Builders of load locks and fore-vacuum lines need one small gauge that follows a pump-down from atmosphere into fine vacuum, so that their controller can time valves and doors. We want a combined Pirani and capacitance diaphragm vacuum gauge with its electronics built in. It hangs on its fitting alone, in any attitude, in clean indoor air. When dirt fouls the sensor, the customer's technician changes it with a hand tool and does not recalibrate. The reading can be adjusted without opening the housing, but not by accident.

Toward the tool it has a 1/4 inch female face seal: thread 9/16-18 UNF, 19.05 across flats, bore 4.6, sealing bead on a 7.85 circle and 12.7 behind the mouth, gasket 11.9 by 0.7. Toward the cable it has a male nine-pin D-sub with 4-40 UNC posts 25.0 apart, fed with 24 V DC. Gases are air, nitrogen, argon and helium. No plastic, grease or zinc may face the vacuum.

We plan 10,000 a year. Our shop machines, welds and leak-tests in house and assembles in a clean room. Regular suppliers cover castings, springs, sheet work, technical ceramics, plating, circuit boards, plastics, extrusions, glass-to-metal work and forgings.

| Target | Limit |
|---|---|
| Reading range | 1e-4 to 1200 mbar |
| Cross-section | 50 by 32 mm |
| Length, sealing bead to ends of posts | 140 mm |
| Mass | 130 g |
| Gas volume | 6 cm³ |
| Pressure inside | 5 bar absolute; no rupture at 10 bar |
| Helium leak | 1e-9 mbar·l/s |
| Straight pull on the cable | 100 N |
| Temperature | 10 to 50 °C around it, 80 °C at the fitting |
| Factory cost | 160 euros |

## Design

## What the pump-down and the cable ask

The range spans seven decades. A heated wire reads the low end, where gas cools it in proportion to pressure. A diaphragm reads the high end, where the wire's signal goes flat.

Two cases size the metal: 10 bar inside the chamber and 100 N from plug to fitting. The 80 °C at the fitting keeps the plastic housing parts at the far end. With no plastic allowed inside, the vacuum wall is steel and glass, closed by welds and fused seals.

## Fitting it into 50 by 32 by 140 mm

| Choice | Taken | Alternative, and why it loses |
|---|---|---|
| Plug | Lying flat | Upright, its 30.8 flange and two 1.8 walls need 34.4 mm; 32 is allowed |
| Wire length | 20 mm free | 40 mm would quarter the end loss against the gas loss, but the gauge grows from 127 to 147 mm; 140 is allowed |
| Sensors | Both in one chamber, on one header | Two chambers need a second glass-sealed header and more vacuum welds, against the cost aim |
| Wire | Along the axis, 20 mm free | Across the header about 11 mm fits; end loss against gas loss is (20/11)² = 3.3 times worse |
| Wire temperature | About 70 K above the wall | Held at 120 °C, it is 110 K above a 10 °C wall but 70 K above a 50 °C one, so the reading drifts |
| Sleeve | Extruded aluminium | The 1.2 mm wall alone weighs about 24 g in aluminium and 59 g in die-cast zinc |
| Front | Two screws | A snap peg alone bears 100 N / (2.4 × 0.8 mm) = 52 MPa, about the yield of PC-ABS |

The extrusion also carries the board grooves and screw bosses along its length at little extra cost.

## A sensor that comes out on two screws

Chamber, header, fitting and a small sensor board form one unit, held by a base plate and two M3 screws. The Pirani bridge closes on the sensor board, so no plug contact lies in an arm. Calibration is to be stored there too and travel with the sensor; these circuits are not drawn.

An eight-way link joins this board to the main board. The sensor board's edges run between the sleeve's bosses with 0.2 mm play before the pins meet. A rib on one side stops it going in the wrong way round. At an assumed 2 N per contact, plugging takes 16 N; two of the three pillars flank the link to take it.

## The wire and its zero

The wire is tungsten, 10 µm across. Its cold resistance is 5.6e-8 × 0.020 / 7.85e-11 = 14.3 Ω. A Pt1000 on the header, as the adjacent arm, makes its temperature follow the wall's. The wire runs 2.3 mm from the chamber wall, which limits convection and so the effect of attitude.

The ends lose 12kAΔT/L = 0.57 mW. Air takes an estimated 4.6 mW per mbar, so at 1e-4 mbar the gas signal is under a thousandth of the end loss. The bottom decade depends on a fresh zero. It isn't shown that a new sensor's stored zero holds that closely; if it doesn't, the buyer must be asked whether zeroing at the switch counts as recalibration. Argon and helium cool the wire differently from air, so a factor for each has to be measured.

## A diaphragm for 10 bar

The diaphragm is alumina, 0.25 mm thick over an 8 mm span. Stress is 0.75p(r/t)²: 96 MPa at 5 bar and 192 MPa at 10 bar. It bends 0.8 µm per bar across a 20 µm gap, so it never touches. A printed glass ring is both spacer and seal. A getter in a pocket keeps the reference vacuum. Three thin leads with 5 mm free take up the header's thermal growth.

## Closing the vacuum wall

The chamber has a 17 mm bore and a 1 mm wall. At the header's seat 0.53 mm remains, and 10 bar gives 1 × 17.94 / (2 × 0.53) = 17 MPa there. A full wall elsewhere would add 5 g, so two waists clear of the welds are turned down to 0.5 mm. They bear 1 × 17 / (2 × 0.5) = 17 MPa too, and the cable's straight pull puts 100 / 27.5 = 3.6 MPa in the front one. The header's weld carries 253 N on about 45 mm², or 5.6 MPa.

Each glass bead is 3 mm long for a 2.5 mm seat; its volume just fills the seat once it melts. A thin cup keeps the weld's heat away from the glass.

The nut can pass neither the gland's collar nor the chamber, so gland and chamber are separate pieces, welded once the nut is on. The nut slides 17.6 mm and leaves the sealing head bare for a new gasket. Its hexagon covers only the 8.2 mm of thread; carried on toward the chamber it would add 5.9 g. The round part has 89 mm² left at the thread relief, so an assumed 10 kN from tightening gives 112 MPa, a little over half the yield of 316.

## Taking the cable's pull past the plastic

The plug's flange bears on an aluminium plate, and two M2 screws tie that plate to the sleeve. Each carries 50 N. The plug sits 1.9 mm above the screws, and prying on the cap's ribs 1.8 mm below them can about double that, to 50 MPa. The plate sees 50 × 5.3 / 3.4 = 78 MPa beside the D opening. The plate stays bare and also earths the plug's shell. The cap is clamped between plate and sleeve, so the pull never stretches it. Its back stands 2.5 mm proud, because the flange's corners would foul a cap that followed the sleeve.

Adjustment is a recessed switch behind a 1.5 mm hole. This hole and the jack's would let dust in to the main board, so each has a peel-off polyester cover, 7 mm across, on the face panel.

## Materials and processes

At 10,000 a year moulds pay; the two flat plates stay laser-cut.

| Pieces | Material | Process and what it asks |
|---|---|---|
| Sleeve | Aluminium 6063-T6 | Extrude, saw, mill, anodise, tap; even walls, bare threads to earth the plug plate |
| Cap, face panel | PC-ABS | Injection mould; 0.6° draft, a slide for the peg |
| Light pipe | PC | Injection mould, polished |
| Plug plate | Aluminium 5052-H32 | Laser-cut, countersink |
| Base plate | Stainless 304 | Laser-cut, countersink, ream |
| Pillars | Stainless 304 | Turn, tap; flat end to weld |
| Chamber, gland | Stainless 316L | Turn; locating spigot, relieved corners |
| Nut | Stainless 316 | Turn, mill the hexagon, silver inside; thread relief |
| Header | Stainless 304L | Turn, drill; steel left between the seals |
| Beads | Soda-barium glass, listed as soda-lime | Drawn tube, fused; plain sleeves |
| Pins, support | Nickel-iron alloy 52, listed as Kovar; nickel-plated | Cut and bend wire |
| Cell leads | Kovar, nickel-plated | Cut wire |
| Cell plate, diaphragm, getter cover | Alumina | Press or tape-cast, fire; lap the two gap faces |
| Getter spring | Heat-resisting alloy, listed as stainless 304 | Coil |
| Boards | FR4 | Etch and place; edges clear for the grooves |

Bought in: plug and posts, switch, jack, LEDs, link connectors, Pt1000, filament wire, getter, screws, label and dust covers.

## Order of assembly

1. Fire the leads into the cell plate, fuse on the diaphragm, and seal in spring and getter under vacuum.
2. Fuse beads, pins and support into the header. Solder on the cell, wash, then weld the filament.
3. Weld pillars to base plate and base plate to chamber. Slide the nut on the gland and weld the gland.
4. Weld in the header and leak-test. Bond the thermometer, then screw and solder the sensor board.
5. Put the main board into the cap from behind and the plug plate from the front. Slide on the sleeve until the peg snaps, then fit cap screws, face panel and posts.
6. Push in the sensor, tighten two screws, add the label and the dust covers.

## Check against the brief

| Target | Verdict |
|---|---|
| Range | To be tested; the lowest decade needs a fresh zero |
| Section | Met: 45.0 by 27.9 mm |
| Length | Met: 126.8 mm |
| Mass | Missed: about 139 g, 9 g over |
| Gas volume | Met: about 5.3 cm³ of the 6 allowed |
| 5 and 10 bar | To be tested; steel is lightly loaded, the diaphragm reaches 192 MPa |
| Helium leak | To be tested on every sensor |
| Cable pull | Met: 78 MPa in the plug plate, which yields at about 190, and up to 50 MPa from the pull in its screws, where even soft 304 yields at about 205 |
| Temperature | To be tested; the plastic cap is at the end away from the fitting, but how warm the boards get with up to 2.5 W of their own has to be worked out first |
| Cost | Not costed; served by one header, the extrusion and laser-cut plates; parts and labour must be added up against 160 euros before release |
| Fitting and plug | Met: 9/16-18 UNF, 19.05 across flats, bore 4.6, bead on 7.85 and 12.7 behind the mouth; posts 25.0 apart |

The mass goes into steel: the nut alone is about 22 g, and the screwed front and pillars add to it. These buy an earthed, pull-proof front and a sensor board that is firmly held. Before release another 9 g must go, plus the weight of the undrawn circuit parts, which the 139 g leaves out. The sleeve, at 38 g the heaviest piece, comes first. It has to be worked out how thin its wall and ribs can be extruded and still bear the cable's pull, and whether the base plate must give some weight too. The model doesn't have this cut yet.

Other weak spots:
- A 100 N pull sideways puts about 190 MPa in the gland's neck at the collar, 122 mm away, and about 240 MPa in its weld to the chamber, 101 mm away, which is past yield. The instruction sheet therefore has the cable tied to the tool within 150 mm of the plug, with some slack between, so that a sideways tug ends at the tie.
- The posts stand 1.0 mm beyond the plug's shell, so contact overlap needs a test.
- The clamped plastic may creep and slacken the cap screws. The clamping force left after years at 50 °C has to be worked out before release; if it is too low, metal spacers must take the ribs' place.
- The adjustment hole and jack are open to dust while their covers are off.

design.py (build123d, millimetres) builds the pieces and their assembly, and ends with product, the parts list, where each made piece names the folder of its shop programs. Its other words: bodies: what moves as one, the first standing still; joins: how the copies of a body hold; joints: a tree, each at 0 in the pose drawn; holds_by: the pair that keeps a setting, or hand, or load; stops: copies that meet at the end of a range; order: each copy with the way it comes from, and how far; show: about six seconds of the product at work; stands: false if it is held, hung or bolted down; mounted: what a wall, door or bench holds; part_of: the larger machine; yearly: how many are made in a year; spec: the ratings, loads, sizes and flows of such a product; fills: oil, gas, sand, potting or vacuum in a vessel, not drawn. Part 1 of 2:

FILE: design.py
"""Pirani and capacitance diaphragm vacuum gauge with a 1/4 inch female face-seal fitting."""
import math

from build123d import *


# Stations (..._AT) run along the gauge's axis from the sleeve's end, positive toward the fitting.
# Places across the axis are (sideways, up).

# Housing section: four arcs
WIDTH, HEIGHT = 45, 25.5
BOW_R, SIDE_R, CORNER_R = 104, 56, 0.5
SWELL = 2.5  # the cap stands proud on the back
AXIS_H = HEIGHT / 2 + SWELL

# Sleeve
SLEEVE_L, WALL = 60.5, 1.2
PEG_HOLE, PEG_AT = 2.8, -52
PORT_X, PORT_D = 17, 4.8  # screw bosses
RIB_T, RIB_X, GROOVE = 1.2, 19, 1.9  # board grooves
SEAT_X, SEAT_W, SEAT_UP = 16, 1.8, 8.5  # two ribs keep the base plate from rocking
KEY_X, KEY_UP = -6.5, -9.5  # a rib on one side lets the sensor in one way round only
SCREW_D, SCREW_L, SCREW_HEAD, SCREW_KEY = 3, 8, 6.72, 2  # ISO 10642 M3
SCREW_CORE, SCREW_CLEAR, TAP_DEPTH, CORE_DEPTH = 2.5, 3.4, 8, 10
PORTS = [(PORT_X, 0), (-PORT_X, 0)]

# Two screws under the face panel draw the plug plate and the cap against the sleeve
TIE_X, TIE_UP, TIE_PORT_D = 17.8, -5.7, 4
TIE_D, TIE_L, TIE_HEAD, TIE_KEY = 2, 25, 4.48, 1.3  # ISO 10642 M2
TIE_CORE, TIE_CLEAR, TIE_TAP_DEPTH, TIE_CORE_DEPTH = 1.6, 2.6, 7.5, 9
CAP_RIB_X, CAP_RIB_T, CAP_RIB_PITCH = 15.7, 1.4, 3.6
TIES = [(TIE_X, TIE_UP), (-TIE_X, TIE_UP)]

# Cap
CAP_L, SEAM, NUB_W, RIM, RIM_R, DRAFT = 19.5, 0.3, 1.2, 1, 0.3, 0.6
FACE_AT = -SLEEVE_L - CAP_L
CAP_WALL, RAMP_WALL, THROAT = 1.8, 2.2, 2.4
LIP_T, LIP_L, LIP_PLAY, TONGUE_W, TONGUE_L = 1.2, 4.5, 0.15, 9, 11
TOP_LIP_W, BACK_LIP, BACK_LIP_W, SIDE_LIP, SIDE_LIP_W, ROOT_R = 24, 11, 5, -1.2, 3.6, 0.4
PEG_D, PEG_H, PEG_LEAD = 2.4, 0.4, 18  # counted from the sleeve's inside, it rises from 0 to a catch of 0.8
CAP_END = CAP_L - SEAM
CAP_REACH = CAP_L + 3  # past the ends of the curved seam
CAP_TAPER = CAP_REACH * math.tan(math.radians(DRAFT))

# Face panel, plug plate and light pipe
PANEL_T, PANEL_PLAY = 1, 0.15
PLUG_PLATE_T, PLUG_PLATE_CLEAR = 1.2, 0.25
FRONT_T = PANEL_T + PLUG_PLATE_T
ADJ, ADJ_D, ADJ_MOUTH = (16.3, 4.8), 1.5, 2.2
LAMP, LAMP_D = (17.2, -0.8), 3
JACK, JACK_HOLE = (-15.3, 5.65), 4.2
DUST_COVER_D, DUST_COVER_T = 7, 0.1  # they peel off the adjustment hole and the jack
PIPE_W, PIPE_H, PIPE_L, PIPE_PLAY = 2.9, 3.6, 7.6, 0.2

# Plug: D-sub DE-9 male to IEC 60807-3, with 4-40 UNC posts
PLUG_UP, POST_PITCH = -3.8, 25
SHELL_W, SHELL_H, SHELL_R, SHELL_T, SHELL_L, SHELL_LEAN = 16.9, 8.3, 2.6, 0.5, 6, 10
FLANGE_W, FLANGE_H, FLANGE_T = 30.8, 12.5, 0.8
CONTACT_D, CONTACT_L, CONTACT_PITCH, ROW_PITCH = 1, 5.3, 2.77, 2.84
DIMPLE_D, DIMPLE_PITCH = 1.4, 3.6
POST_AF, POST_L, POST_STUD, POST_THREAD, POST_TPI = 4.75, 4.8, 6.3, 2.84, 40
TAIL_D, TAIL_HOLE, TAIL_ROW, TAIL_OUT, LOCK_HOLE, BUSH_D, BUSH_L = 0.6, 1, 9.9, 1.2, 3.2, 4.5, 5.5
LOCK_ROW = TAIL_ROW + ROW_PITCH / 2
POSTS = [(POST_PITCH / 2, 0), (-POST_PITCH / 2, 0)]
# each contact: sideways, up, and how far behind the board's edge its tail stands
CONTACTS = [((n - 2) * CONTACT_PITCH, -ROW_PITCH / 2, TAIL_ROW + ROW_PITCH) for n in range(5)]
CONTACTS += [((n - 1.5) * CONTACT_PITCH, ROW_PITCH / 2, TAIL_ROW) for n in range(4)]

# Main board, with its origin in the middle of its front edge
BOARD_T, BOARD_UP, BOARD_L, BOARD_W, BOARD_NOSE_W, BOARD_R = 1.6, 2.5, 55.3, 41.8, 39, 0.5
BOARD_AT = FACE_AT + FRONT_T + FLANGE_T
BOARD_SHOULDER = 19.5  # clear of the cap: the plug holds the board along the axis
SWITCH_ROW, SWITCH_SIZE, BUTTON_SIZE, SWITCH_TRAVEL = 2, (2.9, 3.5, 1.35), (0.65, 1.7, 1), 0.2
JACK_SIZE, JACK_NOSE_D, JACK_NOSE_L, JACK_BORE = (8, 5, 3.1), 3.5, 2.5, 2.6  # 2.5 mm jack
LED_SIZE, LED_SHIFT, LED_ROW = (0.5, 1, 0.45), 0.55, FACE_AT + PIPE_L - PIPE_H / 2 - BOARD_AT

# Sensor board on three pillars; its edges guide the sensor in the sleeve before the link meets
SENSOR_BOARD_AT, SENSOR_BOARD_R, GUIDE_PLAY, KEY_PLAY = -17.5, 1.5, 0.2, 0.4
SENSOR_BOARD_W = 2 * (PORT_X - PORT_D / 2 - GUIDE_PLAY)
PILLAR_D, PILLAR_X, PILLAR_UP, PILLAR_TAP, PILLAR_CORE = 4, 10.2, 7, 5.5, 7
PILLARS = [(-PILLAR_X, PILLAR_UP), (-PILLAR_X, -PILLAR_UP), (PILLAR_X, PILLAR_UP)]  # two flank the link
BOARD_SCREW_L, BOARD_SCREW_HEAD, BOARD_SCREW_KEY, BOARD_SCREW_HOLE = 6, 3.8, 1.5, 2.2  # ISO 4762 M2

# The 2 x 4 header and socket of 2 mm pitch that link the boards
LINK_COLUMNS, LINK_PITCH, LINK_PIN, LINK_HOLE, LINK_BAR, LINK_OUT, LINK_GAP = 4, 2, 0.5, 0.8, 2, 4, 0.8
LINK = (-9.8, BOARD_UP - LINK_PITCH)
SOCKET_L, SOCKET_ROW, SOCKET_SPRING, FUNNEL_W, FUNNEL_L = 6.35, 7.62, 1, 1.7, 0.5
SOCKET_AT = SENSOR_BOARD_AT - BOARD_T - LINK_BAR - LINK_GAP
# each pin: sideways and up from the link's middle, and how far behind the socket's mouth its tail stands
LINK_PINS = [((n - (LINK_COLUMNS - 1) / 2) * LINK_PITCH, (0.5 - row) * LINK_PITCH, SOCKET_ROW + row * LINK_PITCH)
             for n in range(LINK_COLUMNS) for row in (0, 1)]

# Base plate and label
PLATE_PLAY = 0.2
PLATE_T, PLATE_HOLE = 2.5, 19.05  # reamed, to centre the chamber for its weld
PILLAR_L = -SENSOR_BOARD_AT - PLATE_T
LABEL_W, LABEL_L, LABEL_T, LABEL_R, LABEL_AT = 40, 15, 0.1, 1, -15

# Chamber
CHAMBER_D, CHAMBER_END, CONE_END, COLLAR_D, COLLAR_T = 19, 14, 16.5, 22.5, 0.7
CHAMBER_BORE, CHAMBER_REAR, CHAMBER_FLOOR = 17, -15, 13.2
WAIST_D, WAIST_START, WAIST_END, FRONT_WAIST_END = 18, -13, -3, 12.2  # two waists save weight, clear of the welds
SPIGOT_D, SPIGOT_L, WELD_PLAY, EDGE = 6.5, 1.3, 0.04, 0.2
SPIGOT_ROOM = 1.5  # deeper than the spigot, so that the seam closes and its root is vented
CORNER_CLEAR = 0.25  # a chamfer that clears the tool's radius in the mating corner

# Gland and nut: face seal 1/4 female, thread 9/16-18 UNF
GLAND_TIP, GLAND_BORE, NECK_D, HEAD_D = 42, 4.6, 8.9, 11.4
BEAD_CIRCLE, BEAD_H, BEAD_W = 7.85, 0.4, 1.6
SHOULDER_D, SHOULDER_BACK, SHOULDER_L, BEAD_DEPTH = 12.65, 4.8, 1.2, 12.7
NUT_AF, NUT_L, NUT_BORE, NUT_CORNER_D = 19.05, 20.6, 9.1, 21.7
NUT_COLLAR_D, NUT_COLLAR_L, NUT_CHAMFER, MOUTH_CHAMFER, LEAK_D, LEAK_Z = 18, 12.4, 30, 0.3, 2.4, 7.5
THREAD_D, THREAD_PITCH, THREAD_CORE, THREAD_L = 14.29, 1.411, 12.9, 8.2
RELIEF_D, RELIEF_W, LEAD_IN = 14.5, 2.2, 30  # a cone leads from the relief into the core bore, which centres the gasket
LEAD_IN_L = (RELIEF_D - THREAD_CORE) / 2 / math.tan(math.radians(LEAD_IN))
GLAND_L = GLAND_TIP - CONE_END
GLAND_FACE, GLAND_SHOULDER = GLAND_L - BEAD_H, GLAND_L - SHOULDER_BACK
NUT_WALL, RELIEF_Z = NUT_L - BEAD_DEPTH - SHOULDER_BACK, NUT_L - THREAD_L
NUT_BEVEL = (NUT_CORNER_D - NUT_COLLAR_D) / 2 * math.tan(math.radians(NUT_CHAMFER))
NUT_AT, NUT_TURN = 32, 54
NUT_SEATED = GLAND_TIP - SHOULDER_BACK - NUT_WALL

# Header: compression seals, each in a ring of steel at least twice its diameter
HEADER_D, HEADER_L, HEADER_T, CUP_D = 16.6, 5, 2.5, 15
WELD_LIP_D, SEAT_L = 17.9, 0.8  # the weld melts the lip's whole seat
SEAL_D, SEAL_PLAY, GLASS_L = 2.2, 0.1, 3  # the bead is longer than its seat, and fills it as it melts
PIN_D, PIN_L, PIN_AT, PIN_HOLE, WIRE_BITE = 1, 12, -20, 1.3, 0.02
HEADER_FACE, PIN_TOP = CHAMBER_REAR + HEADER_L, PIN_AT + PIN_L

# Pirani element, and the Pt1000 on the header that makes its temperature follow the wall's
FILAMENT_PIN, SUPPORT_PIN = (2.5, -5.1), (-2.5, -5.1)
FILAMENT_FREE, FILAMENT_LAP, SUPPORT_R = 20, 0.5, 1.5
SUPPORT_L, SUPPORT_ARM = PIN_L + FILAMENT_FREE, FILAMENT_PIN[0] - SUPPORT_PIN[0] + PIN_D
FILAMENT_D = 0.1  # the wire is 0.01 across, welded on taut, and has 14.3 ohms cold
THERMOMETER, THERMOMETER_SIZE, THERMOMETER_WIRE, THERMOMETER_HOLE = (0, -3.4), (2, 2.3, 0.9), 0.3, 0.6
THERMOMETER_LEADS = [(0.7, 0), (-0.7, 0)]

# Capacitive cell: a ring of sealing glass between two lapped faces sets the gap
CELL_D, CELL_T, CELL_UP, DIAPHRAGM_T = 12, 3, 1.5, 0.25
GAP_D, GAP = 8, 0.02  # the diaphragm bears 96 MPa and bends 0.004 at 5 bar
POCKET_D, POCKET_DEPTH, COVER_D, COVER_T = 2.6, 2, 4, 0.5
GETTER_D, GETTER_T, SPRING_D, SPRING_WIRE, SPRING_FREE = 2.4, 0.6, 2, 0.2, 2
SPRING_FITTED = POCKET_DEPTH - GETTER_T
LEAD_D, LEAD_HOLE, LEAD_LAP, LEAD_FREE = 0.5, 0.6, 1.5, 5  # the free length takes up the header's growth
LEAD_L, LEAD_R = CELL_T + LEAD_FREE + LEAD_LAP, (CELL_D + GAP_D) / 4  # the leads end in the ring, outside the reference vacuum
CELL_AT = PIN_TOP + LEAD_FREE
LEAD_WAYS = [(-math.sin(math.radians(a)), math.cos(math.radians(a))) for a in (0, 120, 240)]  # guard ring, diaphragm, fixed electrode
CELL_LEADS = [(LEAD_R * x, LEAD_R * y) for x, y in LEAD_WAYS]
CELL_PIN_R = LEAD_R - (LEAD_D + PIN_D) / 2 + WIRE_BITE
CELL_PINS = [(CELL_PIN_R * x, CELL_PIN_R * y + CELL_UP) for x, y in LEAD_WAYS]
FEEDTHROUGHS = [*CELL_PINS, FILAMENT_PIN, SUPPORT_PIN]

ON = (Align.CENTER, Align.CENTER, Align.MIN)
UNDER = (Align.CENTER, Align.CENTER, Align.MAX)


def section(inset=0, swell=0):
    """The housing's outline, drawn in by inset."""
    with BuildSketch() as outline:
        Rectangle(2 * WIDTH, 2 * WIDTH)
        for turn, reach, radius in ((0, WIDTH / 2, SIDE_R), (90, HEIGHT / 2, BOW_R), (180, WIDTH / 2, SIDE_R), (270, HEIGHT / 2 + swell, BOW_R)):
            with Locations(Rot(Z=turn) * Pos(reach - radius) * Rot(Z=180)):
                Circle(radius - inset, mode=Mode.INTERSECT)
        fillet(outline.vertices(), CORNER_R)
    return outline.sketch


def drafted(inset, start, end, lean, swell=0):
    """The outline from z = start to end; lean 1 draws it in by the draft on the way, -1 lets it out."""
    step = lean * (end - start) * math.tan(math.radians(DRAFT))
    with BuildPart() as body:
        loft([Pos(Z=start) * section(inset, swell), Pos(Z=end) * section(inset + step, swell)], ruled=True)
    return body.part


def behind_seam(z):
    """What lies on the sleeve's side of the curved seam that crosses the axis at z."""
    return Solid.make_cylinder(BOW_R, 4 * HEIGHT, Plane((0, -2 * HEIGHT, z + BOW_R), x_dir=(0, 0, 1), z_dir=(0, 1, 0)))


def ramp(inset=0):
    """The plane of the 45 degree step from the cap's back down to the sleeve; its normal points out."""
    return Plane((0, -HEIGHT / 2, CAP_END), x_dir=(1, 0, 0), z_dir=(0, -1, 1)).offset(-inset)


def half_section(*points):
    """A sketch to revolve about z, from (diameter, z) points."""
    with BuildSketch(Plane.XZ) as sketch:
        Polygon(*[(d / 2, z) for d, z in points], align=None)
    return sketch.sketch


def rod(d, length, bore=0):
    with BuildPart() as part:
        Cylinder(d / 2, length, align=ON)
        if bore:
            Hole(bore / 2)
    return part.part


# Housing

def sleeve_profile():
    with BuildSketch() as profile:
        with Locations((PORT_X, 0)):
            Circle(PORT_D / 2)
        with Locations((TIE_X, TIE_UP)):
            Circle(TIE_PORT_D / 2)
        for x, y, t in ((PORT_X, PORT_D / 2 - RIB_T, RIB_T), (RIB_X, PORT_D / 2 + GROOVE, RIB_T), (TIE_X, TIE_UP - TIE_PORT_D / 2, TIE_PORT_D)):
            with Locations((x, y)):
                Rectangle(WIDTH / 2 - WALL / 2 - x, t, align=Align.MIN)
        with Locations((SEAT_X, HEIGHT / 2)):
            RectangleRounded(SEAT_W, HEIGHT - 2 * SEAT_UP, 0.4)
        mirror(about=Plane.YZ)
        with Locations((KEY_X, -HEIGHT / 2)):
            RectangleRounded(RIB_T, HEIGHT + 2 * KEY_UP, 0.4)
        add(section(WALL / 2), mode=Mode.INTERSECT)
        add(section() - section(WALL))
    return profile.sketch


def make_sleeve():
    with BuildPart() as sleeve:
        extrude(sleeve_profile(), SLEEVE_L, dir=(0, 0, -1))
        add(behind_seam(-SLEEVE_L), mode=Mode.INTERSECT)
        extrude(section(WALL), PLATE_T, dir=(0, 0, -1), mode=Mode.SUBTRACT)  # seat of the base plate
        with Locations(*[(x, y, -PLATE_T) for x, y in PORTS]):
            Hole(SCREW_D / 2, TAP_DEPTH)
            Hole(SCREW_CORE / 2, CORE_DEPTH)
        with Locations(*[Pos(x, y, -SLEEVE_L) * Rot(X=180) for x, y in TIES]):
            Hole(TIE_D / 2, TIE_TAP_DEPTH)
            Hole(TIE_CORE / 2, TIE_CORE_DEPTH)
        with Locations(Plane.XZ * Pos(0, PEG_AT)):
            Cylinder(PEG_HOLE / 2, HEIGHT, align=ON, mode=Mode.SUBTRACT)
    return sleeve.part


def cap_lips():
    """The lips that enter the sleeve, and the tongue that carries the peg."""
    with BuildPart() as lips:
        for places, size, length in (
                ([(0, HEIGHT / 2)], (TOP_LIP_W, 8), LIP_L),
                ([(BACK_LIP, -HEIGHT / 2), (-BACK_LIP, -HEIGHT / 2)], (BACK_LIP_W, 8), LIP_L),
                ([(WIDTH / 2, SIDE_LIP), (-WIDTH / 2, SIDE_LIP)], (8, SIDE_LIP_W), LIP_L + 2),
                ([(0, -HEIGHT / 2)], (TONGUE_W, 8), TONGUE_L)):
            with BuildSketch(Plane.XY.offset(CAP_END - 1)):
                with Locations(*places):
                    Rectangle(*size)
            extrude(amount=length + 1, taper=2 * DRAFT)
        span = (CAP_END - 0.5, CAP_END + TONGUE_L + 1)
        add(drafted(WALL + LIP_PLAY, *span, 1), mode=Mode.INTERSECT)
        add(drafted(WALL + LIP_PLAY + LIP_T, *span, -1), mode=Mode.SUBTRACT)
        add(behind_seam(CAP_END), mode=Mode.INTERSECT)
    return lips.part


def cap_peg():
    """Snaps into the sleeve's hole; its top slopes as a lead-in."""
    inside = Plane((0, WALL - HEIGHT / 2, PEG_AT - FACE_AT), x_dir=(1, 0, 0), z_dir=(0, -1, 0))
    with BuildPart(inside) as peg:
        Cylinder(PEG_D / 2, LIP_T + LIP_PLAY)
        Cylinder(PEG_D / 2, WALL, align=ON)
        split(bisect_by=Plane(inside.location * Pos(Z=PEG_H) * Rot(X=-PEG_LEAD)), keep=Keep.BOTTOM)
    return peg.part


def cap_ribs():
    """A pair of ribs flanks each screw, from the plug plate to the sleeve's boss."""
    with BuildPart() as ribs:
        with BuildSketch(Plane.XY.offset(CAP_REACH)):
            with Locations(*[(CAP_RIB_X, TIE_UP + side * CAP_RIB_PITCH / 2) for side in (1, -1)]):
                Rectangle(WIDTH / 2 - WALL - CAP_RIB_X - 0.4, CAP_RIB_T, align=(Align.MIN, Align.CENTER))
        extrude(amount=PANEL_T - CAP_REACH, taper=DRAFT)
        add(behind_seam(CAP_L), mode=Mode.SUBTRACT)
        mirror(about=Plane.YZ)
    return ribs.part


def make_cap():
    with BuildPart() as cap:
        add(drafted(CAP_TAPER, 0, CAP_REACH, -1, SWELL))
        fillet(cap.faces().sort_by(Axis.Z)[0].edges(), RIM_R)
        split(bisect_by=ramp(), keep=Keep.BOTTOM)
        add(behind_seam(CAP_END), mode=Mode.SUBTRACT)
        add(drafted(CAP_TAPER + CAP_WALL, 0, CAP_REACH, 1, SWELL).split(ramp(RAMP_WALL), Keep.BOTTOM), mode=Mode.SUBTRACT)
        add(drafted(THROAT, 0, CAP_REACH, 1), mode=Mode.SUBTRACT)
        add(cap_lips())
        root = cap.edges().filter_by_position(Axis.Z, CAP_END - 0.1, CAP_END + 0.2).filter_by(lambda edge: edge.length < TONGUE_W)
        fillet(root.sort_by(Axis.Y)[:3], ROOT_R)  # where the tongue is stretched as it bends
        add([cap_peg(), cap_ribs()])
        add(drafted(CAP_TAPER + RIM, 0, FRONT_T, 1, SWELL), mode=Mode.SUBTRACT)  # recess of face panel and plug plate
        with Locations(*[(0, side * ((HEIGHT - WALL) / 2 - LIP_PLAY - 0.1), CAP_L) for side in (1, -1)]):
            Box(NUB_W, WALL + LIP_PLAY, 2 * SEAM, align=UNDER)  # nubs that keep the seam open
    return cap.part


def shell_outline(grow=0):
    """The D of the plug's shell, wide side down."""
    lean = math.radians(SHELL_LEAN)
    with BuildSketch() as outline:
        Trapezoid(SHELL_W + 2 * SHELL_R * (1 / math.tan(math.pi / 4 - lean / 2) - 1), SHELL_H, 90 - SHELL_LEAN)
        fillet(outline.vertices(), SHELL_R)
        if grow:
            offset(amount=grow)
    return outline.sketch


def make_face_panel():
    with BuildPart() as panel:
        add(drafted(CAP_TAPER + RIM + PANEL_PLAY, 0, PANEL_T, 1, SWELL))
        with BuildSketch():
            with Locations((0, PLUG_UP)):
                add(shell_outline(SHELL_T + 2 * PANEL_PLAY))
                with Locations(*POSTS):
                    Circle(POST_THREAD / 2 + PANEL_PLAY)
            for place, d in ((ADJ, ADJ_D), (LAMP, LAMP_D), (JACK, JACK_HOLE)):
                with Locations(place):
                    Circle(d / 2)
        extrude(amount=PANEL_T, mode=Mode.SUBTRACT)
        with Locations(ADJ):
            Cone(ADJ_MOUTH / 2, ADJ_D / 2, (ADJ_MOUTH - ADJ_D) / 2, align=ON, mode=Mode.SUBTRACT)
    return panel.part


def pipe_key(d):
    """Round below and square above, so that the light pipe's mirror faces the lamps."""
    with BuildSketch() as key:
        Circle(d / 2)
        Rectangle(d, d / 2, align=(Align.CENTER, Align.MIN))
    return key.sketch


def plug_plate_outline():
    with BuildSketch() as outline:
        add(section(CAP_TAPER + RIM + PLUG_PLATE_CLEAR, SWELL))
        with Locations((0, PLUG_UP)):
            add(shell_outline(SHELL_T + 2 * PANEL_PLAY), mode=Mode.SUBTRACT)
            with Locations(*POSTS):
                Circle(POST_THREAD / 2 + PANEL_PLAY, mode=Mode.SUBTRACT)
        for place, d in ((ADJ, ADJ_D + 2 * PLUG_PLATE_CLEAR), (JACK, JACK_HOLE + 2 * PLUG_PLATE_CLEAR), *[(tie, TIE_CLEAR) for tie in TIES]):
            with Locations(place):
                Circle(d / 2, mode=Mode.SUBTRACT)
        with Locations(LAMP):
            add(pipe_key(LAMP_D), mode=Mode.SUBTRACT)
    return outline.sketch


def make_plug_plate():
    """Carries the plug, and joins its shell to the sleeve."""
    with BuildPart() as plate:
        extrude(plug_plate_outline(), PLUG_PLATE_T, dir=(0, 0, 1))
        with Locations(*[Pos(x, y) * Rot(X=180) for x, y in TIES]):
            CounterSinkHole(TIE_CLEAR / 2, TIE_HEAD / 2, counter_sink_angle=90)
    return plate.part


def make_light_pipe():
    with BuildPart() as pipe:
        Cylinder((LAMP_D - PIPE_PLAY) / 2, FRONT_T, align=ON)
        with BuildSketch(Plane.XY.offset(FRONT_T)):
            add(pipe_key(LAMP_D - PIPE_PLAY))
        extrude(amount=0.2 - PLUG_PLATE_T)
        with BuildSketch(Plane.XY.offset(FRONT_T)):
            Rectangle(PIPE_W, PIPE_H)
        extrude(amount=PIPE_L - FRONT_T - 0.8, taper=1)
        split(bisect_by=Plane((0, 0, PIPE_L - PIPE_H / 2), z_dir=(0, -1, 1)), keep=Keep.BOTTOM)  # mirror under the lamp
    return pipe.part


def make_label():
    with BuildPart() as label:
        with Locations((0, BOW_R - HEIGHT / 2)):
            Cylinder(BOW_R + LABEL_T, LABEL_L + 2)
            Cylinder(BOW_R, LABEL_L + 2, mode=Mode.SUBTRACT)
        with BuildSketch(Plane.XZ):
            RectangleRounded(LABEL_W, LABEL_L, LABEL_R)
        extrude(amount=HEIGHT, mode=Mode.INTERSECT)
    return label.part


def make_dust_cover():
    return rod(DUST_COVER_D, DUST_COVER_T)


# The plug's origin is the middle of its flange's front face

def make_plug_shell():
    with BuildPart() as shell:
        with BuildSketch():
            RectangleRounded(FLANGE_W, FLANGE_H, 1)
        extrude(amount=FLANGE_T)
        extrude(shell_outline(SHELL_T), SHELL_L, dir=(0, 0, -1))
        extrude(shell_outline(), SHELL_L, both=True, mode=Mode.SUBTRACT)
        for side in (1, -1):  # earthing dimples
            with Locations(*[(n * DIMPLE_PITCH, side * (SHELL_H / 2 + SHELL_T + DIMPLE_D / 4), -SHELL_L / 2 - 0.5) for n in (-1, 0, 1)]):
                Sphere(DIMPLE_D / 2, mode=Mode.SUBTRACT)
        with Locations(*POSTS):
            Cylinder(BUSH_D / 2, BUSH_L, align=ON)
            Hole(POST_THREAD / 2)
        with Locations(*[Plane.ZX * Pos(FLANGE_T + LOCK_ROW, x, BOARD_UP - PLUG_UP) for x, _ in POSTS]):
            Cylinder(LOCK_HOLE / 2 - 0.05, 2 * (BOARD_T + TAIL_OUT))  # board locks
    return shell.part


def make_plug_contacts():
    with BuildPart() as contacts:
        for x, y, row in CONTACTS:
            with Locations((x, y, -CONTACT_L)):
                Cylinder(CONTACT_D / 2, CONTACT_L + FLANGE_T + row + CONTACT_D / 2, align=ON)
            with Locations(Plane.ZX * Pos(FLANGE_T + row, x, y)):
                Cylinder(TAIL_D / 2, BOARD_UP + BOARD_T + TAIL_OUT - PLUG_UP - y, align=ON)
        fillet(contacts.edges().group_by(Axis.Z)[0], 0.4)
    return contacts.part


def make_plug_insulator():
    with BuildPart() as insulator:
        with Locations((0, BOARD_UP - PLUG_UP, FLANGE_T)):
            Box(FLANGE_W, FLANGE_H, BUSH_L, align=(Align.CENTER, Align.MAX, Align.MIN))
            Box(FLANGE_W, BOARD_T + TAIL_OUT, TAIL_ROW + 4.5, align=(Align.CENTER, Align.MAX, Align.MIN))
        extrude(shell_outline(), FLANGE_T, dir=(0, 0, 1))
        add([make_plug_shell(), make_plug_contacts()], mode=Mode.SUBTRACT)
        with Locations(*POSTS):
            Cylinder(BUSH_D / 2, BUSH_L, align=ON, mode=Mode.SUBTRACT)
    return insulator.part


def make_post():
    with BuildPart() as post:
        with BuildSketch():
            RegularPolygon(POST_AF / 2, 6, major_radius=False)
        extrude(amount=-POST_L)
        Cylinder(POST_THREAD / 2, POST_STUD, align=ON)
        with Locations(Pos(Z=-POST_L) * Rot(X=180)):
            CounterSinkHole(POST_THREAD / 2, POST_THREAD / 2 + 0.3, POST_L - 0.8, 90)
    return post.part


# Electronics

def main_board_outline():
    nose, body = BOARD_NOSE_W / 2, BOARD_W / 2
    with BuildSketch() as outline:
        Polygon((0, -nose), (BOARD_SHOULDER, -nose), (BOARD_SHOULDER, -body), (BOARD_L, -body),
                (BOARD_L, body), (BOARD_SHOULDER, body), (BOARD_SHOULDER, nose), (0, nose), align=None)
        fillet([v for v in outline.vertices() if (v.X, abs(v.Y)) != (BOARD_SHOULDER, body)], BOARD_R)
    return outline.sketch


def make_main_board():
    with BuildPart() as board:
        extrude(main_board_outline(), BOARD_T)
        with Locations(*[(row, x) for x, _, row in CONTACTS]):
            Hole(TAIL_HOLE / 2)
        with Locations(*[(LOCK_ROW, x) for x, _ in POSTS]):
            Hole(LOCK_HOLE / 2)
        with Locations(*[(SOCKET_AT - BOARD_AT - row, LINK[0] + x) for x, _, row in LINK_PINS]):
            Hole(LINK_HOLE / 2)
    return board.part


def sensor_board_outline():
    with BuildSketch() as outline:
        add(section(WALL + GUIDE_PLAY))
        Rectangle(SENSOR_BOARD_W, HEIGHT, mode=Mode.INTERSECT)
        fillet(outline.vertices(), SENSOR_BOARD_R)
        with Locations((-KEY_X, -HEIGHT / 2)):
            RectangleRounded(RIB_T + 2 * KEY_PLAY, HEIGHT + 2 * (KEY_UP + KEY_PLAY), BOARD_R, mode=Mode.SUBTRACT)
    return outline.sketch


def make_sensor_board():
    """Its parts face the main board, so its x runs against the gauge's sideways."""
    link = [(LINK[0] + x, LINK[1] + y) for x, y, _ in LINK_PINS]
    leads = [(THERMOMETER[0] + x, THERMOMETER[1] + y) for x, y in THERMOMETER_LEADS]
    with BuildPart() as board:
        extrude(sensor_board_outline(), BOARD_T, dir=(0, 0, 1))
        for places, d in ((FEEDTHROUGHS, PIN_HOLE), (link, LINK_HOLE), (leads, THERMOMETER_HOLE), (PILLARS, BOARD_SCREW_HOLE)):
            with Locations(*[(-x, y) for x, y in places]):
                Hole(d / 2)
    return board.part


def make_link_pin():
    with BuildPart() as pin:
        with Locations((0, 0, BOARD_T + TAIL_OUT)):
            Box(LINK_PIN, LINK_PIN, BOARD_T + TAIL_OUT + LINK_BAR + LINK_OUT, align=UNDER)
        chamfer(pin.edges().group_by(Axis.Z)[0], 0.15)
    return pin.part


def make_link_bar():
    with BuildPart() as bar:
        Box(LINK_COLUMNS * LINK_PITCH, 2 * LINK_PITCH, LINK_BAR, align=UNDER)
        with Locations(*[(x, y) for x, y, _ in LINK_PINS]):
            add(make_link_pin(), mode=Mode.SUBTRACT)
    return bar.part


def make_socket_contact(up, row):
    with BuildPart() as contact:
        with Locations((0, 0, -FUNNEL_L)):
            Box(SOCKET_SPRING, SOCKET_SPRING, SOCKET_L - FUNNEL_L, align=UNDER)
            Box(LINK_PIN, LINK_PIN, row - FUNNEL_L, align=UNDER)
            Box(LINK_PIN, LINK_PIN, LINK_OUT, align=UNDER, mode=Mode.SUBTRACT)
        with Locations((0, -LINK_PIN / 2, -row)):
            Box(LINK_PIN, LINK_PITCH - up + LINK_PIN / 2 + BOARD_T + TAIL_OUT, LINK_PIN, align=(Align.CENTER, Align.MIN, Align.CENTER))
    return contact.part


def make_socket_strip():
    places = [(x, y) for x, y, _ in LINK_PINS]
    with BuildPart() as strip:
        Box(LINK_COLUMNS * LINK_PITCH, 2 * LINK_PITCH, SOCKET_L, align=UNDER)
        with Locations(*[(x, y, -FUNNEL_L) for x, y in places]):
            Box(SOCKET_SPRING, SOCKET_SPRING, SOCKET_L, align=UNDER, mode=Mode.SUBTRACT)
        with BuildSketch():
            with Locations(*places):
                Rectangle(FUNNEL_W, FUNNEL_W)
        extrude(amount=-FUNNEL_L, taper=45, mode=Mode.SUBTRACT)
    return strip.part


def make_switch_body():
    with BuildPart() as body:
        Box(*SWITCH_SIZE, align=ON)
        with Locations((-SWITCH_SIZE[0] / 2, 0, SWITCH_SIZE[2] / 2)):
            Box(2 * (0.5 + SWITCH_TRAVEL), BUTTON_SIZE[1] + 0.1, BUTTON_SIZE[2] + 0.1, mode=Mode.SUBTRACT)
    return body.part


def make_switch_button():
    with BuildPart() as button:
        with Locations((0.5 - SWITCH_SIZE[0] / 2, 0, SWITCH_SIZE[2] / 2)):
            Box(BUTTON_SIZE[0] + 0.5, *BUTTON_SIZE[1:], align=(Align.MAX, Align.CENTER, Align.CENTER))
    return button.part


def make_jack():
    with BuildPart() as jack:
        Box(*JACK_SIZE, align=(Align.MIN, Align.CENTER, Align.MIN))
        with Locations(Plane.YZ * Pos(0, JACK_SIZE[2] / 2)):
            Cylinder(JACK_NOSE_D / 2, JACK_NOSE_L, align=UNDER)
            Cylinder(JACK_BORE / 2, 2 * JACK_SIZE[0] + 1, mode=Mode.SUBTRACT)
    return jack.part


def make_led():
    with BuildPart() as led:
        Box(*LED_SIZE, align=UNDER)
    return led.part


# Sensor: vacuum wall and fitting

def make_base_plate():
    with BuildPart() as plate:
        extrude(section(WALL + PLATE_PLAY), PLATE_T, dir=(0, 0, -1))
        Hole(PLATE_HOLE / 2)
        with Locations(*PORTS):
            CounterSinkHole(SCREW_CLEAR / 2, SCREW_HEAD / 2, counter_sink_angle=90)
    return plate.part


def make_pillar():
    with BuildPart() as pillar:
        Cylinder(PILLAR_D / 2, PILLAR_L, align=UNDER)
        Hole(TIE_D / 2, PILLAR_TAP)
        Hole(TIE_CORE / 2, PILLAR_CORE)
    return pillar.part


def make_screw(d, length, head, key):
    sink, tip = (head - d) / 2, d / 10
    with BuildPart() as screw:
        revolve(half_section((0, 0), (head, 0), (d, -sink), (d, tip - length), (d - 2 * tip, -length), (0, -length)), Axis.Z)
        with BuildSketch():
            RegularPolygon(key / 2, 6, major_radius=False)
        extrude(amount=-0.7 * sink, mode=Mode.SUBTRACT)
    return screw.part


def make_board_screw():
    with BuildPart() as screw:
        Cylinder(BOARD_SCREW_HEAD / 2, TIE_D, align=ON)
        Cylinder(TIE_D / 2, BOARD_SCREW_L, align=UNDER)
        with BuildSketch(Plane.XY.offset(TIE_D)):
            RegularPolygon(BOARD_SCREW_KEY / 2, 6, major_radius=False)
        extrude(amount=-1.1, mode=Mode.SUBTRACT)
    return screw.part


def make_chamber():
    seat, socket = WELD_LIP_D + WELD_PLAY, SPIGOT_D + WELD_PLAY
    with BuildPart() as chamber:
        revolve(half_section(
            (seat, CHAMBER_REAR), (CHAMBER_D, CHAMBER_REAR),
            (CHAMBER_D, WAIST_START), (WAIST_D, WAIST_START), (WAIST_D, WAIST_END), (CHAMBER_D, WAIST_END),
            (CHAMBER_D, 0), (COLLAR_D, 0), (COLLAR_D, COLLAR_T),
            (WAIST_D, COLLAR_T), (WAIST_D, FRONT_WAIST_END), (CHAMBER_D, FRONT_WAIST_END),
            (CHAMBER_D, CHAMBER_END), (NECK_D, CONE_END), (socket + 2 * CORNER_CLEAR, CONE_END), (socket, CONE_END - CORNER_CLEAR),
            (socket, CONE_END - SPIGOT_ROOM), (GLAND_BORE, CONE_END - SPIGOT_ROOM),
            (GLAND_BORE, CHAMBER_FLOOR), (CHAMBER_BORE, CHAMBER_FLOOR), (CHAMBER_BORE, CHAMBER_REAR + SEAT_L), (seat, CHAMBER_REAR + SEAT_L)), Axis.Z)
    return chamber.part


def make_gland():
    with BuildPart() as gland:
        revolve(half_section(
            (GLAND_BORE, -SPIGOT_L), (SPIGOT_D - 2 * EDGE, -SPIGOT_L), (SPIGOT_D, EDGE - SPIGOT_L), (SPIGOT_D, 0), (NECK_D, 0),
            (NECK_D, GLAND_SHOULDER), (SHOULDER_D - 2 * EDGE, GLAND_SHOULDER), (SHOULDER_D, GLAND_SHOULDER + EDGE), (SHOULDER_D, GLAND_SHOULDER + SHOULDER_L),
            (HEAD_D, GLAND_SHOULDER + SHOULDER_L + (SHOULDER_D - HEAD_D) / 2), (HEAD_D, GLAND_FACE - EDGE), (HEAD_D - 2 * EDGE, GLAND_FACE),
            (GLAND_BORE, GLAND_FACE)), Axis.Z)
        with BuildSketch(Plane.XZ):  # sealing bead
            with BuildLine():
                bead = SagittaArc(((BEAD_CIRCLE - BEAD_W) / 2, GLAND_FACE), ((BEAD_CIRCLE + BEAD_W) / 2, GLAND_FACE), BEAD_H)
                Line(bead @ 1, bead @ 0)
            make_face()
        revolve(axis=Axis.Z)
    return gland.part


def make_nut():
    with BuildPart() as nut:
        revolve(half_section(
            (NUT_BORE, 0), (NUT_COLLAR_D - 4 * EDGE, 0), (NUT_COLLAR_D, 2 * EDGE), (NUT_COLLAR_D, NUT_COLLAR_L),
            (NUT_CORNER_D, NUT_COLLAR_L + NUT_BEVEL), (NUT_CORNER_D, NUT_L - NUT_BEVEL), (NUT_COLLAR_D, NUT_L),
            (THREAD_D + 2 * MOUTH_CHAMFER, NUT_L), (THREAD_D, NUT_L - MOUTH_CHAMFER), (THREAD_D, RELIEF_Z), (RELIEF_D, RELIEF_Z),
            (RELIEF_D, RELIEF_Z - RELIEF_W), (THREAD_CORE, RELIEF_Z - RELIEF_W - LEAD_IN_L), (THREAD_CORE, NUT_WALL),
            (NUT_BORE + 2 * CORNER_CLEAR, NUT_WALL), (NUT_BORE, NUT_WALL - CORNER_CLEAR)), Axis.Z)
        with BuildSketch():
            RegularPolygon(NUT_AF / 2, 6, major_radius=False)
        extrude(amount=NUT_L, mode=Mode.INTERSECT)
        with Locations(Plane.XZ * Pos(0, LEAK_Z)):
            Hole(LEAK_D / 2)  # leak-test ports
    return nut.part


def make_header():
    with BuildPart() as header:
        Cylinder(WELD_LIP_D / 2, SEAT_L, align=ON)  # weld lip
        chamfer(header.edges().sort_by(Axis.Z)[-1], CORNER_CLEAR)
        Cylinder(HEADER_D / 2, HEADER_L, align=ON)
        Cylinder(CUP_D / 2, HEADER_L - HEADER_T, align=ON, mode=Mode.SUBTRACT)  # the thin cup keeps the weld's heat from glass and solder
        with Locations(*FEEDTHROUGHS):
            Hole(SEAL_D / 2)
    return header.part


def make_glass_bead():
    return rod(SEAL_D - SEAL_PLAY, GLASS_L, PIN_D + SEAL_PLAY)


# Sensor: Pirani element

def make_pin():
    return rod(PIN_D, PIN_L)


def make_support():
    """The filament crosses its arm, which fixes the live length."""
    with BuildPart() as support:
        with BuildLine(Plane.XZ):
            FilletPolyline((0, 0), (0, SUPPORT_L), (SUPPORT_ARM, SUPPORT_L), radius=SUPPORT_R)
        with BuildSketch():
            Circle(PIN_D / 2)
        sweep()
    return support.part


def make_filament():
    return rod(FILAMENT_D, FILAMENT_FREE + 2 * FILAMENT_LAP)


def make_thermometer():
    with BuildPart() as thermometer:
        Box(*THERMOMETER_SIZE, align=UNDER)
        with Locations(*THERMOMETER_LEADS):
            Cylinder(THERMOMETER_WIRE / 2, HEADER_FACE - HEADER_T - PIN_AT, align=UNDER)
    return thermometer.part


# Sensor: capacitive cell

def cell_disc(start=0, end=CELL_T):
    with BuildPart(Plane.XY.offset(start)) as disc:
        Cylinder(CELL_D / 2, end - start, align=ON)
        Cylinder(POCKET_D / 2, POCKET_DEPTH - start, align=ON, mode=Mode.SUBTRACT)
        with Locations((0, 0), *CELL_LEADS):
            Hole(LEAD_HOLE / 2)  # the getter's passage and three lead holes
    return disc.part


def make_cell_plate():
    """The ring is printed glass. It covers the plate's two leads and their tracks; the third passes through it to the diaphragm's film."""
    with BuildPart() as plate:
        add(cell_disc())
        with BuildSketch(Plane.XY.offset(CELL_T)):
            Circle(CELL_D / 2)
            Circle(GAP_D / 2, mode=Mode.SUBTRACT)
        extrude(amount=GAP)
        with Locations(CELL_LEADS[1]):
            Hole(LEAD_HOLE / 2)
    return plate.part


def make_cell_lead():
    return rod(LEAD_D, LEAD_L)


def make_diaphragm():
    return rod(CELL_D, DIAPHRAGM_T)


def make_getter():
    return rod(GETTER_D, GETTER_T)


def make_getter_spring():
    return rod(SPRING_D, SPRING_FITTED, SPRING_D - 2 * SPRING_WIRE)


def make_getter_cover():
    return rod(COVER_D, COVER_T)


def spot(station, place=(0, 0)):
    return [station, place[0], AXIS_H + place[1]]


def at(station, place=(0, 0), turn=0):
    """A piece's z along the gauge's axis, its x sideways and its y up."""
    return Pos(*spot(station, place)) * Plane.YZ.location * Rot(Z=turn)


def on_board(row=0, sideways=0, height=BOARD_T):
    return Pos(*spot(BOARD_AT + row, (sideways, BOARD_UP + height)))

if __name__ == "__main__":
    plug, cell = at(FACE_AT + FRONT_T, (0, PLUG_UP)), at(CELL_AT, (0, CELL_UP))
    post, pillar, bead, pin, lead = make_post(), make_pillar(), make_glass_bead(), make_pin(), make_cell_lead()
    screw, tie, board_screw = make_screw(SCREW_D, SCREW_L, SCREW_HEAD, SCREW_KEY), make_screw(TIE_D, TIE_L, TIE_HEAD, TIE_KEY), make_board_screw()
    filament_place = (FILAMENT_PIN[0], FILAMENT_PIN[1] - (PIN_D + FILAMENT_D) / 2 + WIRE_BITE)
    assembly = Compound(children=[
        at(0) * make_sleeve(),  # Sleeve-1
        at(FACE_AT) * make_cap(),  # Cap-1
        at(FACE_AT) * make_face_panel(),  # Face panel-1
        at(FACE_AT + PANEL_T) * make_plug_plate(),  # Plug plate-1
        *[at(FACE_AT + PANEL_T, place) * Rot(Y=180) * tie for place in TIES],  # Cap screw
        at(FACE_AT, LAMP) * make_light_pipe(),  # Light pipe-1
        at(LABEL_AT) * make_label(),  # Label-1
        *[at(FACE_AT - DUST_COVER_T, place) * make_dust_cover() for place in (ADJ, JACK)],  # Dust cover
        plug * make_plug_shell(),  # Plug shell-1
        plug * make_plug_insulator(),  # Plug insulator-1
        plug * make_plug_contacts(),  # Plug contacts-1
        *[at(FACE_AT, (x, PLUG_UP), 20) * post for x, _ in POSTS],  # Post
        on_board(height=0) * make_main_board(),  # Main board-1
        on_board(SWITCH_ROW, ADJ[0]) * make_switch_body(),  # Switch body-1
        on_board(SWITCH_ROW, ADJ[0]) * make_switch_button(),  # Switch button-1
        on_board(0, JACK[0]) * make_jack(),  # Jack-1
        on_board(LED_ROW + LED_SHIFT, LAMP[0], 0) * make_led(),  # Green LED-1
        on_board(LED_ROW - LED_SHIFT, LAMP[0], 0) * make_led(),  # Red LED-1
        at(SOCKET_AT, LINK) * make_socket_strip(),  # Socket strip-1
        *[at(SOCKET_AT, LINK) * Pos(x, y) * make_socket_contact(y, row) for x, y, row in LINK_PINS[::2]],  # Short socket contact
        *[at(SOCKET_AT, LINK) * Pos(x, y) * make_socket_contact(y, row) for x, y, row in LINK_PINS[1::2]],  # Long socket contact
        at(SENSOR_BOARD_AT - BOARD_T, LINK) * make_link_bar(),  # Link bar-1
        *[at(SENSOR_BOARD_AT - BOARD_T, LINK) * Pos(x, y) * make_link_pin() for x, y, _ in LINK_PINS],  # Link pin
        at(SENSOR_BOARD_AT) * Rot(Y=180) * make_sensor_board(),  # Sensor board-1
        *[at(SENSOR_BOARD_AT - BOARD_T, place) * Rot(Y=180) * board_screw for place in PILLARS],  # Board screw
        *[at(SENSOR_BOARD_AT, place) * Rot(Y=180) * pillar for place in PILLARS],  # Pillar
        at(0) * make_base_plate(),  # Base plate-1
        *[at(0, place) * screw for place in PORTS],  # Screw
        at(0) * make_chamber(),  # Chamber-1
        at(CONE_END) * make_gland(),  # Gland-1
        at(NUT_AT, turn=NUT_TURN) * make_nut(),  # Nut-1
        at(CHAMBER_REAR) * make_header(),  # Header-1
        at(HEADER_FACE - HEADER_T, THERMOMETER) * make_thermometer(),  # Thermometer-1
        *[at(HEADER_FACE - GLASS_L, place) * bead for place in FEEDTHROUGHS],  # Glass bead
        *[at(PIN_AT, place) * pin for place in FEEDTHROUGHS[:4]],  # Pin
        at(PIN_AT, SUPPORT_PIN) * make_support(),  # Filament support-1
        at(PIN_TOP - FILAMENT_LAP, filament_place) * make_filament(),  # Filament-1
        cell * make_cell_plate(),  # Cell plate-1
        *[cell * Pos(x, y, CELL_T + proud - LEAD_L) * lead for (x, y), proud in zip(CELL_LEADS, (0, GAP, 0))],  # Cell lead
        cell * Pos(Z=CELL_T + GAP) * make_diaphragm(),  # Diaphragm-1
        cell * make_getter(),  # Getter-1
        cell * Pos(Z=GETTER_T) * make_getter_spring(),  # Getter spring-1
        cell * Pos(Z=-COVER_T) * make_getter_cover(),  # Getter cover-1
    ])

PLUG = "D-sub plug DE-9 male, right angle, with 4-40 bushes and board locks"
SWITCH = "tactile switch 3.5 x 2.9, side push, surface mount, 2.2 N"
LINK_PLUG, LINK_SOCKET = "pin header 2x4, 2 mm pitch, straight", "pin header, female 2x4, 2 mm pitch, angled"
OUT, IN, UP, DOWN = [1, 0, 0], [-1, 0, 0], [0, 0, 1], [0, 0, -1]
BEADS = [f"Glass bead-{n}" for n in range(1, 6)]
PINS = [f"Pin-{n}" for n in range(1, 5)]
LEADS = [f"Cell lead-{n}" for n in range(1, 4)]
BLADES = [f"Link pin-{n}" for n in range(1, 2 * LINK_COLUMNS + 1)]
SOCKETS = [f"{length} socket contact-{n}" for length in ("Short", "Long") for n in range(1, LINK_COLUMNS + 1)]
STANDS = [f"Pillar-{n}" for n in range(1, 4)]
WIRES = [*PINS, "Filament support-1"]
WETTED = ["Gland-1", "Chamber-1", "Header-1", *BEADS, *WIRES, "Filament-1", "Cell plate-1", *LEADS, "Diaphragm-1", "Getter cover-1"]


def post_thread(male, x, start, end):
    return {"male": male, "d": POST_THREAD, "pitch": 25.4 / POST_TPI, "from": [x, 0, start], "to": [x, 0, end]}


product = {
    "name": "Pirani and capacitance diaphragm vacuum gauge",
    "yearly": 10000,
    "pieces": {
        "Sleeve": {"folder": "sleeve", "material": "aluminium 6063-T6", "finish": "anodised aluminium"},
        "Cap": {"folder": "cap", "material": "PC-ABS", "finish": "black plastic"},
        "Face panel": {"folder": "face_panel", "material": "PC-ABS", "finish": "black plastic"},
        "Plug plate": {"folder": "plug_plate", "material": "aluminium 5052-H32", "finish": "aluminium"},
        "Light pipe": {"folder": "light_pipe", "material": "PC", "finish": "clear"},
        "Main board": {"folder": "main_board", "material": "FR4", "finish": "green plastic"},
        "Sensor board": {"folder": "sensor_board", "material": "FR4", "finish": "green plastic"},
        "Base plate": {"folder": "base_plate", "material": "stainless steel 304", "finish": "stainless"},
        "Pillar": {"folder": "pillar", "material": "stainless steel 304", "finish": "stainless"},
        "Chamber": {"folder": "chamber", "material": "stainless steel 316L", "finish": "stainless"},
        "Gland": {"folder": "gland", "material": "stainless steel 316L", "finish": "stainless"},
        "Nut": {"folder": "nut", "material": "stainless steel 316", "finish": "stainless", "inside": "silver",
                "threads": [{"male": False, "d": THREAD_D, "pitch": THREAD_PITCH, "from": [0, 0, NUT_L], "to": [0, 0, RELIEF_Z]}]},
        "Header": {"folder": "header", "material": "stainless steel 304L", "finish": "stainless"},
        "Glass bead": {"folder": "glass_bead", "material": "soda-lime glass", "finish": "clear"},
        "Pin": {"folder": "pin", "material": "nickel alloy Kovar", "finish": "nickel"},
        "Filament support": {"folder": "support", "material": "nickel alloy Kovar", "finish": "nickel"},
        # the gold films that form the electrodes and run to the leads are not drawn
        "Cell plate": {"folder": "cell_plate", "material": "ceramic Al2O3", "finish": "white ceramic"},
        "Diaphragm": {"folder": "diaphragm", "material": "ceramic Al2O3", "finish": "white ceramic"},
        "Getter cover": {"folder": "getter_cover", "material": "ceramic Al2O3", "finish": "white ceramic"},
        "Cell lead": {"folder": "cell_lead", "material": "nickel alloy Kovar", "finish": "nickel"},
        "Getter spring": {"folder": "getter_spring", "material": "stainless steel 304", "finish": "stainless"},
        "Getter": {"bought": "non-evaporating getter pill 2.4 x 0.6", "material": "zirconium alloy", "finish": "grey steel", "grams": 0.015},
        "Filament": {"bought": "tungsten filament wire 0.01 x 21, 0.15 W", "material": "tungsten", "finish": "steel", "grams": 0.001},
        "Screw": {"bought": f"ISO10642 M{SCREW_D}x{SCREW_L}", "material": "stainless steel 304", "finish": "stainless"},
        "Cap screw": {"bought": f"ISO10642 M{TIE_D}x{TIE_L}", "material": "stainless steel 304", "finish": "stainless"},
        "Board screw": {"bought": f"ISO4762 M{TIE_D}x{BOARD_SCREW_L}", "material": "stainless steel 304", "finish": "stainless"},
        "Thermometer": {"bought": "Pt1000 thin-film thermometer 2 x 2.3, with leads", "material": "ceramic", "finish": "white ceramic", "grams": 0.02},
        "Label": {"bought": "self-adhesive polyester label 40 x 15", "material": "PET", "finish": "white plastic", "grams": 0.08},
        "Dust cover": {"bought": "peel-off polyester dust cover, 7 mm round", "material": "PET", "finish": "white plastic", "grams": 0.005},
        "Plug shell": {"bought": PLUG, "material": "steel", "finish": "nickel", "grams": 3,
                       "threads": [post_thread(False, x, 0, BUSH_L) for x, _ in POSTS]},
        "Plug insulator": {"bought": PLUG, "material": "PBT-GF30 V0", "finish": "black plastic", "grams": 2.5},
        "Plug contacts": {"bought": PLUG, "material": "brass", "finish": "gold", "grams": 1},  # nine separate contacts
        "Post": {"bought": "D-sub hexagon post 4-40 UNC, 4.8 + 6.3, with locking patch", "material": "brass", "finish": "nickel", "grams": 0.8,
                 "threads": [post_thread(True, 0, 0.5, POST_STUD), post_thread(False, 0, -POST_L, -0.8)]},
        "Switch body": {"bought": SWITCH, "material": "LCP", "finish": "black plastic", "grams": 0.03},
        "Switch button": {"bought": SWITCH, "material": "LCP", "finish": "grey plastic", "grams": 0.005},
        "Jack": {"bought": "jack socket for boards 2.5 mm, 3-pole, surface mount", "material": "LCP", "finish": "black plastic", "grams": 0.3},
        "Green LED": {"bought": "LED 0402 green, 20 mA", "material": "epoxy", "finish": "green plastic", "grams": 0.002},
        "Red LED": {"bought": "LED 0402 red, 20 mA", "material": "epoxy", "finish": "red plastic", "grams": 0.002},
        "Link bar": {"bought": LINK_PLUG, "material": "PBT-GF30", "finish": "black plastic", "grams": 0.07},
        "Link pin": {"bought": LINK_PLUG, "material": "brass", "finish": "gold", "grams": 0.02},
        "Socket strip": {"bought": LINK_SOCKET, "material": "PBT-GF30", "finish": "black plastic", "grams": 0.18},
        "Short socket contact": {"bought": LINK_SOCKET, "material": "phosphor bronze", "finish": "gold", "grams": 0.02},
        "Long socket contact": {"bought": LINK_SOCKET, "material": "phosphor bronze", "finish": "gold", "grams": 0.02},
    },
    "bodies": {"gauge": ["Sleeve-1"], "nut": ["Nut-1"], "button": ["Switch button-1"]},
    "joins": [
        # laser welds, in a jig that turns the header's pins to the plate's screw holes
        ["Gland-1", "Chamber-1", "weld"], ["Base plate-1", "Chamber-1", "weld"], ["Header-1", "Chamber-1", "weld"],
        # resistance welds
        *[[pillar, "Base plate-1", "weld"] for pillar in STANDS], ["Filament-1", "Pin-4", "weld"], ["Filament-1", "Filament support-1", "weld"],
        # glass seals, fused in a furnace and free of adhesive; the cover is sealed under vacuum, which activates the getter
        *[[bead, "Header-1", "glue"] for bead in BEADS], *[[wire, bead, "glue"] for wire, bead in zip(WIRES, BEADS)],
        ["Diaphragm-1", "Cell plate-1", "glue"], ["Getter cover-1", "Cell plate-1", "glue"],
        *[[lead, "Cell plate-1", "glue"] for lead in LEADS], ["Cell lead-2", "Diaphragm-1", "glue"],  # fired to the films with silver paste
        *[[lead, pin, "solder"] for lead, pin in zip(LEADS, PINS)],  # open laps in tin-silver, washed before the filament goes on
        ["Thermometer-1", "Header-1", "glue"],  # heat-conducting epoxy
        *[[copy, "Sensor board-1", "solder"] for copy in (*WIRES, "Thermometer-1", *BLADES)],
        *[[copy, "Main board-1", "solder"] for copy in ("Plug contacts-1", "Plug shell-1", "Switch body-1", "Jack-1", "Green LED-1", "Red LED-1", *SOCKETS)],
        ["Light pipe-1", "Plug plate-1", "glue"], ["Cap-1", "Sleeve-1", "snap"], ["Label-1", "Sleeve-1", "glue"],
        ["Dust cover-1", "Face panel-1", "glue"], ["Dust cover-2", "Face panel-1", "glue"],  # removable adhesive
    ],
    "joints": [
        {"name": "nut", "type": "turn-slide", "on": "gauge", "moves": "nut", "at": spot(NUT_AT), "axis": OUT,
         "range": [CONE_END - NUT_AT, NUT_SEATED - NUT_AT], "holds_by": "hand"},
        {"name": "adjust", "type": "slide", "on": "gauge", "moves": "button", "at": spot(BOARD_AT, ADJ), "axis": OUT, "range": [0, SWITCH_TRAVEL]},
    ],
    "stops": [
        {"joint": "nut.slide", "at": NUT_SEATED - NUT_AT, "between": ["Nut-1", "Gland-1"]},
        {"joint": "nut.slide", "at": CONE_END - NUT_AT, "between": ["Nut-1", "Chamber-1"]},
        {"joint": "adjust", "at": SWITCH_TRAVEL, "between": ["Switch button-1", "Switch body-1"]},
    ],
